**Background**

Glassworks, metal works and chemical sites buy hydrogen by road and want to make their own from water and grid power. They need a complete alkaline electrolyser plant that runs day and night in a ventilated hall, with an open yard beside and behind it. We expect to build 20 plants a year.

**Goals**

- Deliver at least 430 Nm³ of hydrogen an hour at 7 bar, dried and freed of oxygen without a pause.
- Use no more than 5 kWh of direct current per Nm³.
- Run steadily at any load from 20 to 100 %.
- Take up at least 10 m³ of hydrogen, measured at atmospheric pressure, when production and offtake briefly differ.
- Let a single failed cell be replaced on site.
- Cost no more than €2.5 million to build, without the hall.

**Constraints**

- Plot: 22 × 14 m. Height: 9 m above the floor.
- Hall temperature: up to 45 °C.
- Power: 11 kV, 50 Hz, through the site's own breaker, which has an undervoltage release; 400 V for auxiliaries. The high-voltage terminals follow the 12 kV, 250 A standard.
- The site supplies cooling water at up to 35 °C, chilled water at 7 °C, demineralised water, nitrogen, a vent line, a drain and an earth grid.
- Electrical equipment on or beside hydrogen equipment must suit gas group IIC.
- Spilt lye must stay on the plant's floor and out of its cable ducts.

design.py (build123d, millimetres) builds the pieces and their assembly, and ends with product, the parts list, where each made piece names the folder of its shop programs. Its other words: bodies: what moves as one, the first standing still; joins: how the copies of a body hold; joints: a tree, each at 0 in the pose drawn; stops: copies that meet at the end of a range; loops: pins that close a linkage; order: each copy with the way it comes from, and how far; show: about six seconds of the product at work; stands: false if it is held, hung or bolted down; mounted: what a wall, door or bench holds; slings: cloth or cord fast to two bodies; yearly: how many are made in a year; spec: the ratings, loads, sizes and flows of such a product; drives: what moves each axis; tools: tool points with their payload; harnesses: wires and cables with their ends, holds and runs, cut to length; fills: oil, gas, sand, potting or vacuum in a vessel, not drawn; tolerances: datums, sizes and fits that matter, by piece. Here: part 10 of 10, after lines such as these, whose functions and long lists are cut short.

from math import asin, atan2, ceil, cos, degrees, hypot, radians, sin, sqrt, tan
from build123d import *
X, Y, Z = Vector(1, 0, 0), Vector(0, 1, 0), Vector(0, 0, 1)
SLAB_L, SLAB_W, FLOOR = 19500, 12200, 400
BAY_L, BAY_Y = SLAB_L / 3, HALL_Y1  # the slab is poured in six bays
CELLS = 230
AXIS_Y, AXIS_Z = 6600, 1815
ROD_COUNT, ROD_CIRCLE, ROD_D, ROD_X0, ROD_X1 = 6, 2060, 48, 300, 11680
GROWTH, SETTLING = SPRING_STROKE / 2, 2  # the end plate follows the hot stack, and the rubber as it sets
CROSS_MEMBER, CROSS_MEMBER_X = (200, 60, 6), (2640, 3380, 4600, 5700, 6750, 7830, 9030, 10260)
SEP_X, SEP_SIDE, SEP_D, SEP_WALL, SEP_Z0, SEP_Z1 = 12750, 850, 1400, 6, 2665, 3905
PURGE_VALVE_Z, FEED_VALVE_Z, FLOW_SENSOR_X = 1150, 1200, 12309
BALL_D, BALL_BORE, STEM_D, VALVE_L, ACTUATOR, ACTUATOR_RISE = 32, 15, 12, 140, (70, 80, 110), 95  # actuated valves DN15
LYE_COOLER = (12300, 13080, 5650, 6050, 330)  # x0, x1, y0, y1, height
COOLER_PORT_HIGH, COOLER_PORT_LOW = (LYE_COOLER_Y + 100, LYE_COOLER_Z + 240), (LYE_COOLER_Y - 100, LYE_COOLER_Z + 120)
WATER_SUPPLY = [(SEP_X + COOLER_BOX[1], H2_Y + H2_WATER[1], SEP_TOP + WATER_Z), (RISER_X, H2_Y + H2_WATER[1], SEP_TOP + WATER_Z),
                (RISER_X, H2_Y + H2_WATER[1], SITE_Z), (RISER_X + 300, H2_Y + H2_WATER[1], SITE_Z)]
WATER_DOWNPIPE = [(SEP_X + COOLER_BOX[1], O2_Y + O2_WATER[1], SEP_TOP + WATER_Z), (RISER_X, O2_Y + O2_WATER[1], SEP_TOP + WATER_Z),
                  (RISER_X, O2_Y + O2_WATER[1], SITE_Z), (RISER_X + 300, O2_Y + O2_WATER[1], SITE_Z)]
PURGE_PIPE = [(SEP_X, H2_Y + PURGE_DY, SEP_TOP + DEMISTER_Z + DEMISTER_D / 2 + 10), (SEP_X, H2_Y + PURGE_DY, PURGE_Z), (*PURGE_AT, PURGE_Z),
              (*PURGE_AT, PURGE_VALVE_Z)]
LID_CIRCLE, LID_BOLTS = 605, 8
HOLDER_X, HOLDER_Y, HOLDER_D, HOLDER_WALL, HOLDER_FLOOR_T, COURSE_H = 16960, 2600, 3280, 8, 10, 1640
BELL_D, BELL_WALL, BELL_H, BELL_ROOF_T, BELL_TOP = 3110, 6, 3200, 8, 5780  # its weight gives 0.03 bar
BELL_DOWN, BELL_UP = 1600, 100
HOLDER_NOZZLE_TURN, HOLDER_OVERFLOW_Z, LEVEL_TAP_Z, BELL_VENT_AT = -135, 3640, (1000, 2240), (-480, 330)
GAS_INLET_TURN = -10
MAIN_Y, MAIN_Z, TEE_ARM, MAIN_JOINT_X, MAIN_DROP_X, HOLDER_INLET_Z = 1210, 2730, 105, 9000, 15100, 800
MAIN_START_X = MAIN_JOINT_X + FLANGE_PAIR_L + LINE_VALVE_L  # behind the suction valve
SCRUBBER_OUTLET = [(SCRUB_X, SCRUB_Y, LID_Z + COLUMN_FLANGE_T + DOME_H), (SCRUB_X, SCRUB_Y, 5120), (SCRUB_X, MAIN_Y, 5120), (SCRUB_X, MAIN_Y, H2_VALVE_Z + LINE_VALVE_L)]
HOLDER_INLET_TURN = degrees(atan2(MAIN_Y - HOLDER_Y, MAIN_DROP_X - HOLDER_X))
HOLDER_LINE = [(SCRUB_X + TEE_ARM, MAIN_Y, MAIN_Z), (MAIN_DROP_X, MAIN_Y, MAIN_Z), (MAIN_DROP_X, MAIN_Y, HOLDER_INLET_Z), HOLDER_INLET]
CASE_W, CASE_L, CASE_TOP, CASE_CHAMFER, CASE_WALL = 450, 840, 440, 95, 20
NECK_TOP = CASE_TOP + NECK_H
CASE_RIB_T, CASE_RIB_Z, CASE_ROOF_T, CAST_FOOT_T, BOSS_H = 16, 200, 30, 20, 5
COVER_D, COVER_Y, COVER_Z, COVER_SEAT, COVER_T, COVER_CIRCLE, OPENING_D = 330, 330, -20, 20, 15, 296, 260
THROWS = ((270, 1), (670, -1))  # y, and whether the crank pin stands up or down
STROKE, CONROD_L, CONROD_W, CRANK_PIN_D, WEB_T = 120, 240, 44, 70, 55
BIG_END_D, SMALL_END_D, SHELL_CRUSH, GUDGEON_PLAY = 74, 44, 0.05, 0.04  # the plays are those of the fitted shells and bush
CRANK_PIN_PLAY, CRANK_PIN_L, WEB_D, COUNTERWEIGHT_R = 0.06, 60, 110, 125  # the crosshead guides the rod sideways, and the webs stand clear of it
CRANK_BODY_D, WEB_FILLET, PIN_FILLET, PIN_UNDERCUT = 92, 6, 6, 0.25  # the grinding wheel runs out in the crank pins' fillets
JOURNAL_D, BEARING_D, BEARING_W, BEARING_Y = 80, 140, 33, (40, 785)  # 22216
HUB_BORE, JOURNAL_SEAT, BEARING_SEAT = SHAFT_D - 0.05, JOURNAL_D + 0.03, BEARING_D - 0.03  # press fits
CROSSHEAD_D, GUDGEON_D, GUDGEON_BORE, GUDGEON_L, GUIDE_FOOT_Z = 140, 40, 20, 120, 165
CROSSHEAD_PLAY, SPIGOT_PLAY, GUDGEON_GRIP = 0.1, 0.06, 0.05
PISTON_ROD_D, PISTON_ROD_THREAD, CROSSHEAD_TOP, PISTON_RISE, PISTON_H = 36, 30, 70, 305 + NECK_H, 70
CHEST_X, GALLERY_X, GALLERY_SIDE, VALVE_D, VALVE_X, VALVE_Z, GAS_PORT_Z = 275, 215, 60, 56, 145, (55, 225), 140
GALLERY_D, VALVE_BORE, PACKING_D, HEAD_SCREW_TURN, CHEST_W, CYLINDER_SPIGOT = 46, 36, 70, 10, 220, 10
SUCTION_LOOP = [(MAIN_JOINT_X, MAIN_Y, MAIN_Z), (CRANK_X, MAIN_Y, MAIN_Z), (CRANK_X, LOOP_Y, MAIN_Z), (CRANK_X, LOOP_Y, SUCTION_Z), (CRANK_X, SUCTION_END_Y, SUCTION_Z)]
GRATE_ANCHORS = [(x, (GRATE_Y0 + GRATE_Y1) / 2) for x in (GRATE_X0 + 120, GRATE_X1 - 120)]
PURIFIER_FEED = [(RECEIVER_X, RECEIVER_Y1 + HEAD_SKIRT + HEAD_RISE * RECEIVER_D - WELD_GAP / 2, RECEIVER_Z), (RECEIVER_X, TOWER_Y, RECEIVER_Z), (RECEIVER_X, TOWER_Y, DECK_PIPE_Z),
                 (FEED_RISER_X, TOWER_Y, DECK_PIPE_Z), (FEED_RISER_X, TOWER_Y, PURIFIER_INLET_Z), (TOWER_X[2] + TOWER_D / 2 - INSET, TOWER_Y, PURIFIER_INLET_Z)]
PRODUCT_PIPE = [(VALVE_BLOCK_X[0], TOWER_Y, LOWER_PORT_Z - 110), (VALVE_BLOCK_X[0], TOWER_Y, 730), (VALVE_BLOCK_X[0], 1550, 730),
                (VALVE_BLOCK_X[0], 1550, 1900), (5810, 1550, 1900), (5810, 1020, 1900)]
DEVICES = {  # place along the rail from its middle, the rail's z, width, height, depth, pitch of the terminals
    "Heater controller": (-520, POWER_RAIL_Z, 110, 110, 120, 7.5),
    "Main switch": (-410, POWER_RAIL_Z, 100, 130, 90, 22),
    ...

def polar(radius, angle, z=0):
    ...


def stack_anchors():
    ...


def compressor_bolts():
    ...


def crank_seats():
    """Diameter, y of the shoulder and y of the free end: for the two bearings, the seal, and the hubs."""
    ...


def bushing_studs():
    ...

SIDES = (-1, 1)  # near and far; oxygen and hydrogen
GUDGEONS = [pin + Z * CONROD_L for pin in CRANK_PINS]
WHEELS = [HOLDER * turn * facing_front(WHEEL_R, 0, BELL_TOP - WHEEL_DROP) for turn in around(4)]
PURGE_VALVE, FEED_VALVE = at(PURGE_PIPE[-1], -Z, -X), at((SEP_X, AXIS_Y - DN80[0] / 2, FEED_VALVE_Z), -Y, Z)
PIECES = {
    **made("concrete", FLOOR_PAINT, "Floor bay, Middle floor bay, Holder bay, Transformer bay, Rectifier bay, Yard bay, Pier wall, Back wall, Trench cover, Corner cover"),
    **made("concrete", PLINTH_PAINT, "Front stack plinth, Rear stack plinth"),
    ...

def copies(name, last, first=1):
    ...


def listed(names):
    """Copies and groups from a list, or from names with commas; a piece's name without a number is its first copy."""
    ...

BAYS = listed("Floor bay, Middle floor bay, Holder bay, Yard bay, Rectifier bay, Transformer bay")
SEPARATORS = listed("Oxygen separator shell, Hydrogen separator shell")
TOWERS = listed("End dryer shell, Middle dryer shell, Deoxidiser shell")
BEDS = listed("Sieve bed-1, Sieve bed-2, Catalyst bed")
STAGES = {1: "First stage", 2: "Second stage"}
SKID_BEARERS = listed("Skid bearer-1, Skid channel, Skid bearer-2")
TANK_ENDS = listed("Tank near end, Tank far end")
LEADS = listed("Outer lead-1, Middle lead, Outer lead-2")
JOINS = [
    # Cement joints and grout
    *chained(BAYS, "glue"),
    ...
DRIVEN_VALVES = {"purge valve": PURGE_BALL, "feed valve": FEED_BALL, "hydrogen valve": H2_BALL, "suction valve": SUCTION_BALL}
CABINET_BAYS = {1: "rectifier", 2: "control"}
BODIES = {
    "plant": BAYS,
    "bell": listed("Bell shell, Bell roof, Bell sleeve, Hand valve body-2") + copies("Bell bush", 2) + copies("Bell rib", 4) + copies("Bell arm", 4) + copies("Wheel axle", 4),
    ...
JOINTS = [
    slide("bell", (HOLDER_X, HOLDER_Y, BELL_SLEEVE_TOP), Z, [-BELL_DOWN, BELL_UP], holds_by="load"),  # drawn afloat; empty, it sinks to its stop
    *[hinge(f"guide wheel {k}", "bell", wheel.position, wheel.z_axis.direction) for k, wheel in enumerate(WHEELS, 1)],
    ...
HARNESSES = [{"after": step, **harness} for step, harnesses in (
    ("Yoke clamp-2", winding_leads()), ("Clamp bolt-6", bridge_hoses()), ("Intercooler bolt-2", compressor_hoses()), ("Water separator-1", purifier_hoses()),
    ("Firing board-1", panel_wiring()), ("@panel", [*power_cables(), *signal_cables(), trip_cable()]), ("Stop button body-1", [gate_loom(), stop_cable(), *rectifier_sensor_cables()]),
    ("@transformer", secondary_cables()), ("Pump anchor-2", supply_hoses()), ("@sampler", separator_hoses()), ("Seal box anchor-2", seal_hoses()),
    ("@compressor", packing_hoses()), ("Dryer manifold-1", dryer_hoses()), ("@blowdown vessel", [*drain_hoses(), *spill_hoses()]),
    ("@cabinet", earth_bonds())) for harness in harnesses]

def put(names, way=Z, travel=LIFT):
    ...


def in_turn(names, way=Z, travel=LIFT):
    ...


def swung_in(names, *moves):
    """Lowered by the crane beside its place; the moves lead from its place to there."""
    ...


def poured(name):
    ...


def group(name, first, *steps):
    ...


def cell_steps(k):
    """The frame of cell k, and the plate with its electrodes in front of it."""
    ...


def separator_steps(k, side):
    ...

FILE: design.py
def stage_groups(k, stage):
    return [group(f"rod {k}", f"Connecting rod-{k}", put(f"Small end bush-{k}", Y, 100), put(f"Big end shell-{2 * k - 1}", -Z, 100)),
            group(f"cap {k}", f"Big end cap-{k}", put(f"Big end shell-{2 * k}", Z, 100)),
            group(f"crosshead {k}", f"Crosshead-{k}", put([f"@rod {k}"], -Z, 400), put(f"Crosshead pin-{k}", Y, 200), put(f"Piston rod-{k}", Z, 100)),
            group(f"cylinder {k}", f"{stage} cylinder", put(f"Rod packing-{k}", -Z, 100),
                  put(copies("Plate valve", 4 * k, 4 * k - 3) + copies("Pipe union", 2 * k - 1, k), X, 200)),
            group(f"piston {k}", f"{stage} piston", {"put": listed(f"{stage} ring"), "in_place": "opened"}),
            group(f"head {k}", f"{stage} head", put(f"{stage} seal", -Z, 40))]


def through_cover(names, k, drop):
    """The parts of a big end are handed in through the inspection opening; those of the far one pass under the crank."""
    detour = [-Y * (THROWS[1][0] - COVER_Y - 50), -X * 135, Z * 120] if k == 2 else []
    return {"put": listed(names), "path": [list(move) for move in (-Z * drop, *detour, -X * 600)]}


def stage_steps(k, stage):
    return [put([f"@crosshead {k}"]), through_cover([f"@cap {k}"], k, 70), through_cover(copies("Cap screw", 2 * k, 2 * k - 1), k, 112),
            *in_turn(f"@cylinder {k}, @piston {k}, @head {k}"), put(copies("Head screw", 4 * k, 4 * k - 3))]


ORDER = [
    {"put": BAYS[:1]},
    *in_turn(BAYS[1:-1]), *in_turn("Cable tray, Transformer bay", -X, BAY_L),
    *in_turn("Pier wall, Back wall, Front stack plinth"),
    put("Rear stack plinth, Transformer plinth, Purifier plinth, Compressor plinth, Pump plinth, Scrubber plinth, Holder plinth"),

    # Stack base and electrolyte module
    group("stack base", "Sill-1", put(copies("Cross member", len(CROSS_MEMBER_X)), Y, 300), put("Sill-2", Y, 300), put(copies("Slide pad", 2))),
    *in_turn("@stack base, Stand base"), put(copies("Stack anchor", len(stack_anchors()))),
    group("positive bar", "Positive busbar bend", *in_turn("Positive busbar, Busbar trunking", -X, 8200)), swung_in(["@positive bar"], Z * 45, -Y * 800), swung_in("Flexible link", -X * 40),
    put(copies("Cell rail", 2)), put(copies("Rail cap", 2) + copies("Rail liner", 2)),
    put(copies("Lifting lug", 4)), put("Fixed end plate"), swung_in(copies("Foot bolt", 4), Z * 70, X * 300),
    group("lye return", "Lye return pipe", put("Lye drain coupling", Y, 100)), swung_in(["@lye return"], X * 125),
    put("Lye pump casing, Lye pump rotor"), put(copies("Lye unit bolt", 2)),
    swung_in("Lye filter", X * 60), swung_in(copies("Lye unit bolt", 4, 3), Z * 50, -Y * 500),
    *in_turn("Lye delivery pipe, Lye suction pipe"), swung_in("Lye flow sensor, Feed valve body, Feed valve ball", -Y * 60),
    put(copies("Stand leg", 4)), put(copies("Long brace", 4) + copies("Short brace", 2)), put(copies("Stand side tie", 2)), swung_in(copies("Stand cross tie", 2), X * 300),
    put("Lye cooler"), put(copies("Lye unit bolt", 6, 5)), put(copies("Lye valve body", 2) + copies("Lye valve ball", 2)), put("Filter pipe, Balance pipe"),
    put(copies("Stand cross beam", 2)), put(copies("Stand side beam", 4)),
    *separator_steps(1, -1), *separator_steps(2, 1),
    put("Oxygen cooler, Hydrogen cooler"), put("Water supply pipe, Water downpipe, Purge pipe"), put("Water link pipe, Riser stay"),
    swung_in("Hydrogen purity analyser, Leak detector", X * 300), swung_in("Purge valve body, Purge valve ball", -Z * 50, -Y * 300, X * 1500),
    group("sampler", "Sample pipe", put("Gas analyser", -Z, 200)), swung_in(["@sampler"], X * 200),

    # Cells, tie rods and busbars
    swung_in("Ported insulator", -X * 60),
    group("cathode", "Cathode terminal plate", put("End electrode-2", -X, 100)), swung_in(["@cathode"], -X * 60),
    put("Negative busbar", Y, 5000), swung_in(copies("Busbar bolt", 4), -X * 100),
    *[step for k in reversed(range(CELLS)) for step in cell_steps(k)],
    group("anode", "Anode terminal plate", put("End electrode-1", X, 100), put("Front insulator", -X, 100)), swung_in(["@anode"], -X * 60),
    swung_in(copies("Capped bolt", 4), X * 60, Z * 150, Y * 300),
    swung_in("Sliding end plate", -X * 100),
    put(copies("Tie rod", ROD_COUNT - 2) + copies("Rear upper rod", 2), -X, 12000), swung_in(copies("Rod coupling", 2), -X * 100),
    put(copies("Front upper rod", 2), -X, 4000), put(copies("Rod nut", ROD_COUNT), X, 130),
    put(copies("Spring pot", ROD_COUNT) + copies("Spring plunger", ROD_COUNT), -X, 2000),

    # Oxygen vent
    group("seal box", "Seal box back", put("Seal box front", X, 800)),
    put(["@seal box"]), swung_in("Seal bracket", Y * 100), put(copies("Seal box anchor", 2), Y, 3500), put("Oxygen column"), swung_in("Oxygen dip pipe", -X * 90),
    *in_turn("Oxygen line, Vent reducer, Vent collar, Oxygen vent pipe, Oxygen vent elbow"),

    # Scrubber
    group("scrubber tank", "Scrubber floor", *in_turn("Scrubber shell, Scrubber roof"), put(copies("Scrubber roof rib", 2)),
          put(copies("Scrubber roof rib", 4, 3) + ["Float valve-1"])),
    put(["@scrubber tank"]), swung_in("Hand valve body-1, Hand valve ball-1", -Y * 50), swung_in("Sealed overflow", -Y * 50),
    *in_turn("Scrubber column, Column ring-1, Column ring-2, Column flange, Column tray, Scrubber dip pipe, Column packing"),
    swung_in("Spray suction pipe", -X * 50), put("Spray pump casing, Spray pump rotor"), put(copies("Pump anchor", 2)),
    swung_in("Spray pipe", -X * 320), swung_in("Pressure transmitter-1", Y * 50),
    *in_turn("Spray nozzle, Mist pad, Column gasket, Column lid"), put(copies("Lid bolt", LID_BOLTS)),
    swung_in("Vent branch", X * 150), swung_in("Vent saddle", X * 400), put("Vent foot elbow"), swung_in("Hydrogen downpipe", polar(120, GAS_INLET_TURN)),
    *in_turn("Hydrogen line, Hydrogen vent pipe, Vent gooseneck, Outlet reducer"),

    # Compressor
    group("skid frame", "Skid side-1", put(SKID_BEARERS, Y, 300), put("Skid side-2", Y, 300)), put(["@skid frame"]), put(copies("Skid anchor", 4)), put("Skid deck"),
    *[step for k, stage in STAGES.items() for step in stage_groups(k, stage)],
    group("compressor", "Crankcase", put("Floating bearing outer ring, Floating bearing inner ring", Y, 1200), put("Crankshaft", Y, 1200),
          put("Main bearing outer ring, Main bearing inner ring", Y, 400), put("Bearing shield", Y, 400), put(copies("Shield bolt", 4), Y, 400),
          *[step for k, stage in STAGES.items() for step in stage_steps(k, stage)],
          put("Stage relief valve"), put("Shaft seal", Y, 400), put("Oil drain plug, Oil sight glass, Crankcase breather", X, 100),
          put("Shaft key"), *in_turn("Flywheel, Shaft coupling", Y, 400), put("Inspection cover", -X, 200), put(copies("Cover bolt", 4), -X, 200)),
    put(["@compressor"]), swung_in("Flywheel housing", Y * 450), swung_in("Compressor motor case, Compressor motor shaft", Y * 200),
    *[swung_in(copies("Compressor bolt", len(compressor_bolts()))[k::2], Z * 50, X * s * 60) for k, s in enumerate(SIDES)],
    put("Intercooler"), put(copies("Intercooler bolt", 2)),
    swung_in("Interstage pipe-1, Interstage pipe-2, Delivery pipe", X * 60),
    group("receiver", "Receiver shell", put("Tall saddle", -Y, 400), put("Short saddle", Y, 400), put("Receiver blind head", -Y, 200), put("Receiver outlet head", Y, 200),
          put("Safety valve, Pressure transmitter-2"), put("Condensate trap-2, Spill valve", -Z, 300)),
    put("Receiver rail"),

    # Purifier
    group("purifier base", "Purifier frame", put(copies("Tower sump", 3))), put(["@purifier base"]), put(copies("Purifier anchor", len(GRATE_ANCHORS))),
    put("End dryer shell"), *[swung_in(name, X * 50) for name in ("Dryer manifold", "Middle dryer shell", "Water separator", "Deoxidiser shell")],
    swung_in("Transfer pipe", Y * 300), swung_in("Purifier feed pipe", X * 50), put(["@receiver"]),
    put(BEDS), *[group(f"lid {k}", f"Tower lid-{k}", put(f"Tower seal-{k}", -Z, 50)) for k in (1, 2, 3)],
    put(["@lid 1", "@lid 2", "@lid 3"]), put(copies("Tower heater", 3)),
    swung_in("Product pipe", -Y * 300), put("Jacket water pipe"),
    group("suction loop", "Suction loop", *in_turn("Suction stub, Stub seal", -Z, 100), put("Suction end cap", -Y, 50), put("Suction valve body, Suction valve ball", X, 100)),
    put(["@suction loop"]), put(copies("Stub bolt", 2)), *in_turn("Relief pipe, Suction main"),
    group("blowdown vessel", "Blowdown floor", *in_turn("Blowdown shell, Blowdown lid"), put("Blowdown trap", polar(1, 45), 200)),
    swung_in(["@blowdown vessel"], -X * 50),

    # Hydrogen valve and gas holder
    put("Hydrogen valve body, Hydrogen valve ball"), put("Scrubber outlet pipe"), swung_in("Holder line", X * 1800), swung_in("Condensate trap-1", -Z * 20, -Y * 400),
    group("holder tank", "Holder floor half-1", *in_turn("Holder floor half-2, Holder lower course"), swung_in("Holder riser", polar(-50, HOLDER_INLET_TURN)),
          *in_turn("Holder upper course, Centre guide, Guide foot")),
    swung_in(["@holder tank"], polar(-300, HOLDER_INLET_TURN)), swung_in("Level tap-1, Level tap-2, Flanged nozzle-1", polar(50, HOLDER_NOZZLE_TURN)),
    *in_turn(copies("Holder rim", 2)), put(copies("Holder post", 4)),
    group("bell", "Bell shell", *in_turn("Bell roof, Bell sleeve, Bell bush-2"), put("Bell bush-1", -Z, 200), put(copies("Bell rib", 4)), put(copies("Bell arm", 4)),
          put("Hand valve body-2, Hand valve ball-2"),
          *[step for k, wheel in enumerate(WHEELS, 1) for step in in_turn(f"Guide wheel-{k}, Wheel axle-{k}", wheel.z_axis.direction, 2200)]),
    put(["@bell"]), *in_turn("Guide collar, Rafter hub"), put(copies("Holder rafter", 4)), put("Height transmitter"),

    # Transformer and cabinet
    group("secondary", "Star bar", put(copies("LV winding", 3), -Z, 100), put(LEADS)),

    group("transformer", "Tank trough", put(TANK_ENDS), swung_in("Oil drain valve", Y * 50), *in_turn("Core cradle, Core, End board-1"),
          put(copies("Barrier tube", 3) + copies("HV winding", 3)), *in_turn("@secondary, End board-2, Top yoke"), put(copies("Yoke clamp", 2)),
          swung_in("LV bushing", Y * 200), put("Tank cover"),
          put(copies("Stud ring", 3)), put(copies("HV bushing", 3) + ["Oil relief valve-1"]), put(copies("Bushing nut", len(bushing_studs())))),
    put(["@transformer"]), swung_in(copies("Radiator", 2), -Y * 50), swung_in(copies("Radiator", 4, 3), Y * 50),
    put("Marshalling box"), swung_in("Twin radiator-1", -X * 200), swung_in("Twin radiator-2", X * 50),
    swung_in("Oil pipe", -X * 50), put(copies("Conservator bracket", 2)), put("Conservator shell"), put("Conservator end, Conservator vented end"), swung_in("Air breather", Y * 50),
    group("cabinet", "Cabinet floor", *in_turn("Cable transit, Cabinet body")), swung_in(["@cabinet"], Y * 900), put(copies("Cabinet anchor", 4)), poured("Busbar casing"),
    group("panel", "Mounting plate", *[put(names, Y, 300) for names in (copies("DIN rail", 2) + ["Wiring duct-1"], ", ".join([*DEVICES, "Board carrier"]), "Firing board")]),
    put(["@panel"]), *in_turn("Cabinet partition, Current sensor, Door switch", Y, 3000),
    put("Grommet", -X, 100), swung_in("Water bulkhead", X * 50), put("Stop button body, Stop button head", X, 100),
    group("bridge", "Negative collector", *[put(names, -X, 600) for names in (
        copies("Thyristor", 3), copies("Phase sink", 3), copies("Thyristor", 6, 4), "Positive collector", copies("Clamp bolt", 6))],
        put(copies("Phase fuse", 3), Y, 100), put(copies("Bridge post", 2), -Z, 100)),
    put(["@bridge"], Y, 3000), swung_in(copies("Collector bolt", 4), -X * 80, Y * 700), swung_in(copies("Collector bolt", 8, 5), X * 80, Y * 700),
    *in_turn("Cable box, Cable box hatch, Cabinet roof", Y, 3000), put("Trench cover, Corner cover"),
    *[step for k in CABINET_BAYS for step in (
        group(f"door {k}", f"Cabinet door-{k}", put(f"Lock barrel-{k}, Lock cam-{k}", -Y, 100)), put([f"@door {k}"], Y, 2400),
        put(f"Hinge frame leaf-{k}, Hinge door leaf-{k}", Y, 2400))],
]


def fit(point, band, ra, **more):
    return {"at": list(point), "size": band, "ra": ra, **more}


def drawing(datums, *features):
    return {"general": "ISO 2768-mK", "datums": [list(point) for point in datums], "features": list(features)}


TOLERANCES = {
    "Crankshaft": drawing([(CRANK_BODY_D / 2 - 2, BEARING_Y[0] + BEARING_W, 0), *[(JOURNAL_SEAT / 2, y + BEARING_W / 2, 0) for y in BEARING_Y]],
                          *[fit((d / 2, (shoulder + free_end) / 2, 0), "h6", 0.4, position=0.04) for d, shoulder, free_end in crank_seats()],
                          *[fit(((CRANK_PIN_D - CRANK_PIN_PLAY) / 2, y, up * STROKE / 2), "h6", 0.2, position=0.05) for y, up in THROWS]),
    "Crankcase": drawing([(0, THROWS[0][0] + CROSSHEAD_D / 2 + 20, NECK_TOP), (0, BEARING_Y[0] + BEARING_W / 2, 0), (0, CASE_L - CASE_WALL / 2, 0)],
                         *[fit((0, y, 0), "H7", 0.8, position=0.08) for y in (BEARING_Y[0] + BEARING_W / 2, CASE_L - CASE_WALL / 2)],
                         *[fit((0, y, CASE_RIB_Z), "H7", 0.8, position=0.1) for y, _ in THROWS]),
    "Connecting rod": drawing([(0, CONROD_L / 2, CONROD_W / 2), (0, BIG_END_D / 2, 0)], fit((0, CONROD_L, 0), "H7", 0.8, position=0.1)),
    **{f"{stage} cylinder": drawing([(0, CROSSHEAD_D / 2 + 10, 0), ((CROSSHEAD_D - SPIGOT_PLAY) / 2, 0, -CYLINDER_SPIGOT / 2)], fit((0, 0, GAS_PORT_Z), "H7", 0.4, position=0.05))
       for stage in STAGES.values()},
}


def flow(medium, bar, inlet, outlet, clear, valve=None):
    turns = {"open": {valve: 90}, "shut": {valve: 0}} if valve else {}
    return {"of": medium, "bar": bar, "in": list(inlet), "out": list(outlet), "bore": clear, **turns}


product = {
    "name": "Alkaline electrolyser plant",
    "yearly": 20,
    "pieces": PIECES,
    "bodies": BODIES,
    "joins": JOINS,
    "joints": JOINTS,
    "stops": [{"joint": "bell", "at": -BELL_DOWN, "between": ["Bell bush-1", "Guide foot-1"]},
              {"joint": "bell", "at": BELL_UP, "between": ["Bell bush-2", "Guide collar-1"]}],
    "loops": [{"between": [f"connecting rod {k}", f"piston {k}"], "at": list(pin), "axis": list(Y)} for k, pin in enumerate(GUDGEONS, 1)],
    "slings": [["Flexible link-1", "plant", "sliding plate"]],
    "harnesses": HARNESSES,
    "drives": [{"joint": "crank", "by": ["Compressor motor case-1", "Compressor motor shaft-1"], "rated": 533, "peak": 1200, "speed": 985 * 6, "brake": False},
               {"joint": "lye pump", "by": ["Lye pump casing-1", "Lye pump rotor-1"], "rated": 18, "peak": 45, "speed": 2900 * 6, "brake": False},
               {"joint": "spray pump", "by": ["Spray pump casing-1", "Spray pump rotor-1"], "rated": 5, "peak": 12, "speed": 2860 * 6, "brake": False},
               *[{"joint": name, "by": [f"{name.capitalize()} {part}-1" for part in ("body", "ball")], "rated": torque, "peak": 1.2 * torque, "speed": 10, "brake": False}
                 for name, torque in zip(DRIVEN_VALVES, (10, 10, 60, 60))]],
    # The plant works on gas alone: the pistons' crowns and the bell's roof carry no payload
    "tools": [{"on": "Bell roof-1", "at": [HOLDER_X, HOLDER_Y - BELL_D / 4, BELL_TOP], "payload_kg": 0},
              *[{"on": f"{stage} piston-1", "at": list(pin + Z * (PISTON_RISE + PISTON_H)), "payload_kg": 0} for stage, pin in zip(STAGES.values(), GUDGEONS)]],
    "fills": [{"in": "Oxygen separator shell-1", "of": "electrolyte", "litres": 1100},  # 25% potassium hydroxide
              {"in": "Hydrogen separator shell-1", "of": "electrolyte", "litres": 1100},
              {"in": "Scrubber shell-1", "of": "water", "litres": 4570},
              {"in": "Holder lower course-1", "of": "water", "litres": 22000},
              {"in": "Seal box back-1", "of": "water", "litres": 200},
              {"in": "Crankcase-1", "of": "mineral oil", "litres": 45},
              {"in": "Tank trough-1", "of": "mineral oil", "litres": 2350}],
    "stands": False,
    "mounted": BAYS,
    "order": ORDER,
    "tolerances": TOLERANCES,
    "show": [{"move": {"crank": 1440, "lye pump": 2880, "spray pump": 2880, "bell": -1200, "feed valve": 30, "hydrogen valve": 30, "suction valve": 30}, "seconds": 3, "steady": True},
             {"move": {"crank": 2160, "lye pump": 5760, "spray pump": 5760, "bell": 0, "feed valve": 60, "hydrogen valve": 60, "suction valve": 60, "sliding plate": -GROWTH}, "seconds": 3, "steady": True}],
    "spec": {"grams": 380_000_000,
             "size": [SLAB_L, SLAB_W, None],
             "mates": [["Negative busbar-1", "bar end 120"], ["Positive busbar bend-1", "bar end 120"],
                       ["Stud ring-1", "tank hole 24/250"]],
             "swap": {"pull": [0, 1, 0], "grip": "Phase fuse-1", "live": False, "tools": True},
             "loads": [{"in": copy, "bar": 0.1} for copy in SEPARATORS] + [{"in": copy, "bar": 10} for copy in ["Second stage cylinder-1", "Receiver shell-1", *TOWERS]]
             + [{"in": "First stage cylinder-1", "bar": 3.5}, {"joint": "crank", "newton_metres": 533}],
             "hot": dict(zip(copies("Tower heater", 3), (250, 250, 120))),
             "flows": [flow("water", 4, Vector(WATER_SUPPLY[-1]) - X * 5, Vector(WATER_DOWNPIPE[-1]) - X * 5, 20),
                       flow("water", 4, *[(LYE_COOLER[1] + 20, *port) for port in (COOLER_PORT_LOW, COOLER_PORT_HIGH)], 45),
                       flow("hydrogen", 0.1, Vector(SCRUBBER_OUTLET[-1]) + Z * 100, Vector(HOLDER_LINE[0]) + X * 100, 60, "hydrogen valve"),
                       flow("hydrogen", 0.1, (MAIN_START_X + 200, MAIN_Y, MAIN_Z), Vector(SUCTION_LOOP[0]) - X * 100, 60, "suction valve"),
                       flow("nitrogen", 0.1, (PURGE_VALVE * Pos(0, 0, VALVE_L - 20)).position, PURGE_PIPE[0], 10, "purge valve"),
                       flow("water", 4, (FEED_VALVE * Pos(0, 0, VALVE_L - 20)).position, (SEP_X, AXIS_Y, FEED_VALVE_Z), 10, "feed valve"),
                       flow("hydrogen", 10, SUCTION_LOOP[0], PURIFIER_FEED[0], 20),
                       flow("hydrogen", 10, Vector(PURIFIER_FEED[0]) + Y * 20, Vector(PRODUCT_PIPE[-1]) + Y * 20, 15)],
             "volts": 414, "amps": 5150, "watts": 2_200_000, "hz": 50, "ka": 70, "bil_kv": 75, "watts_lost": 25_000, "cooling": "ONAN"},
}
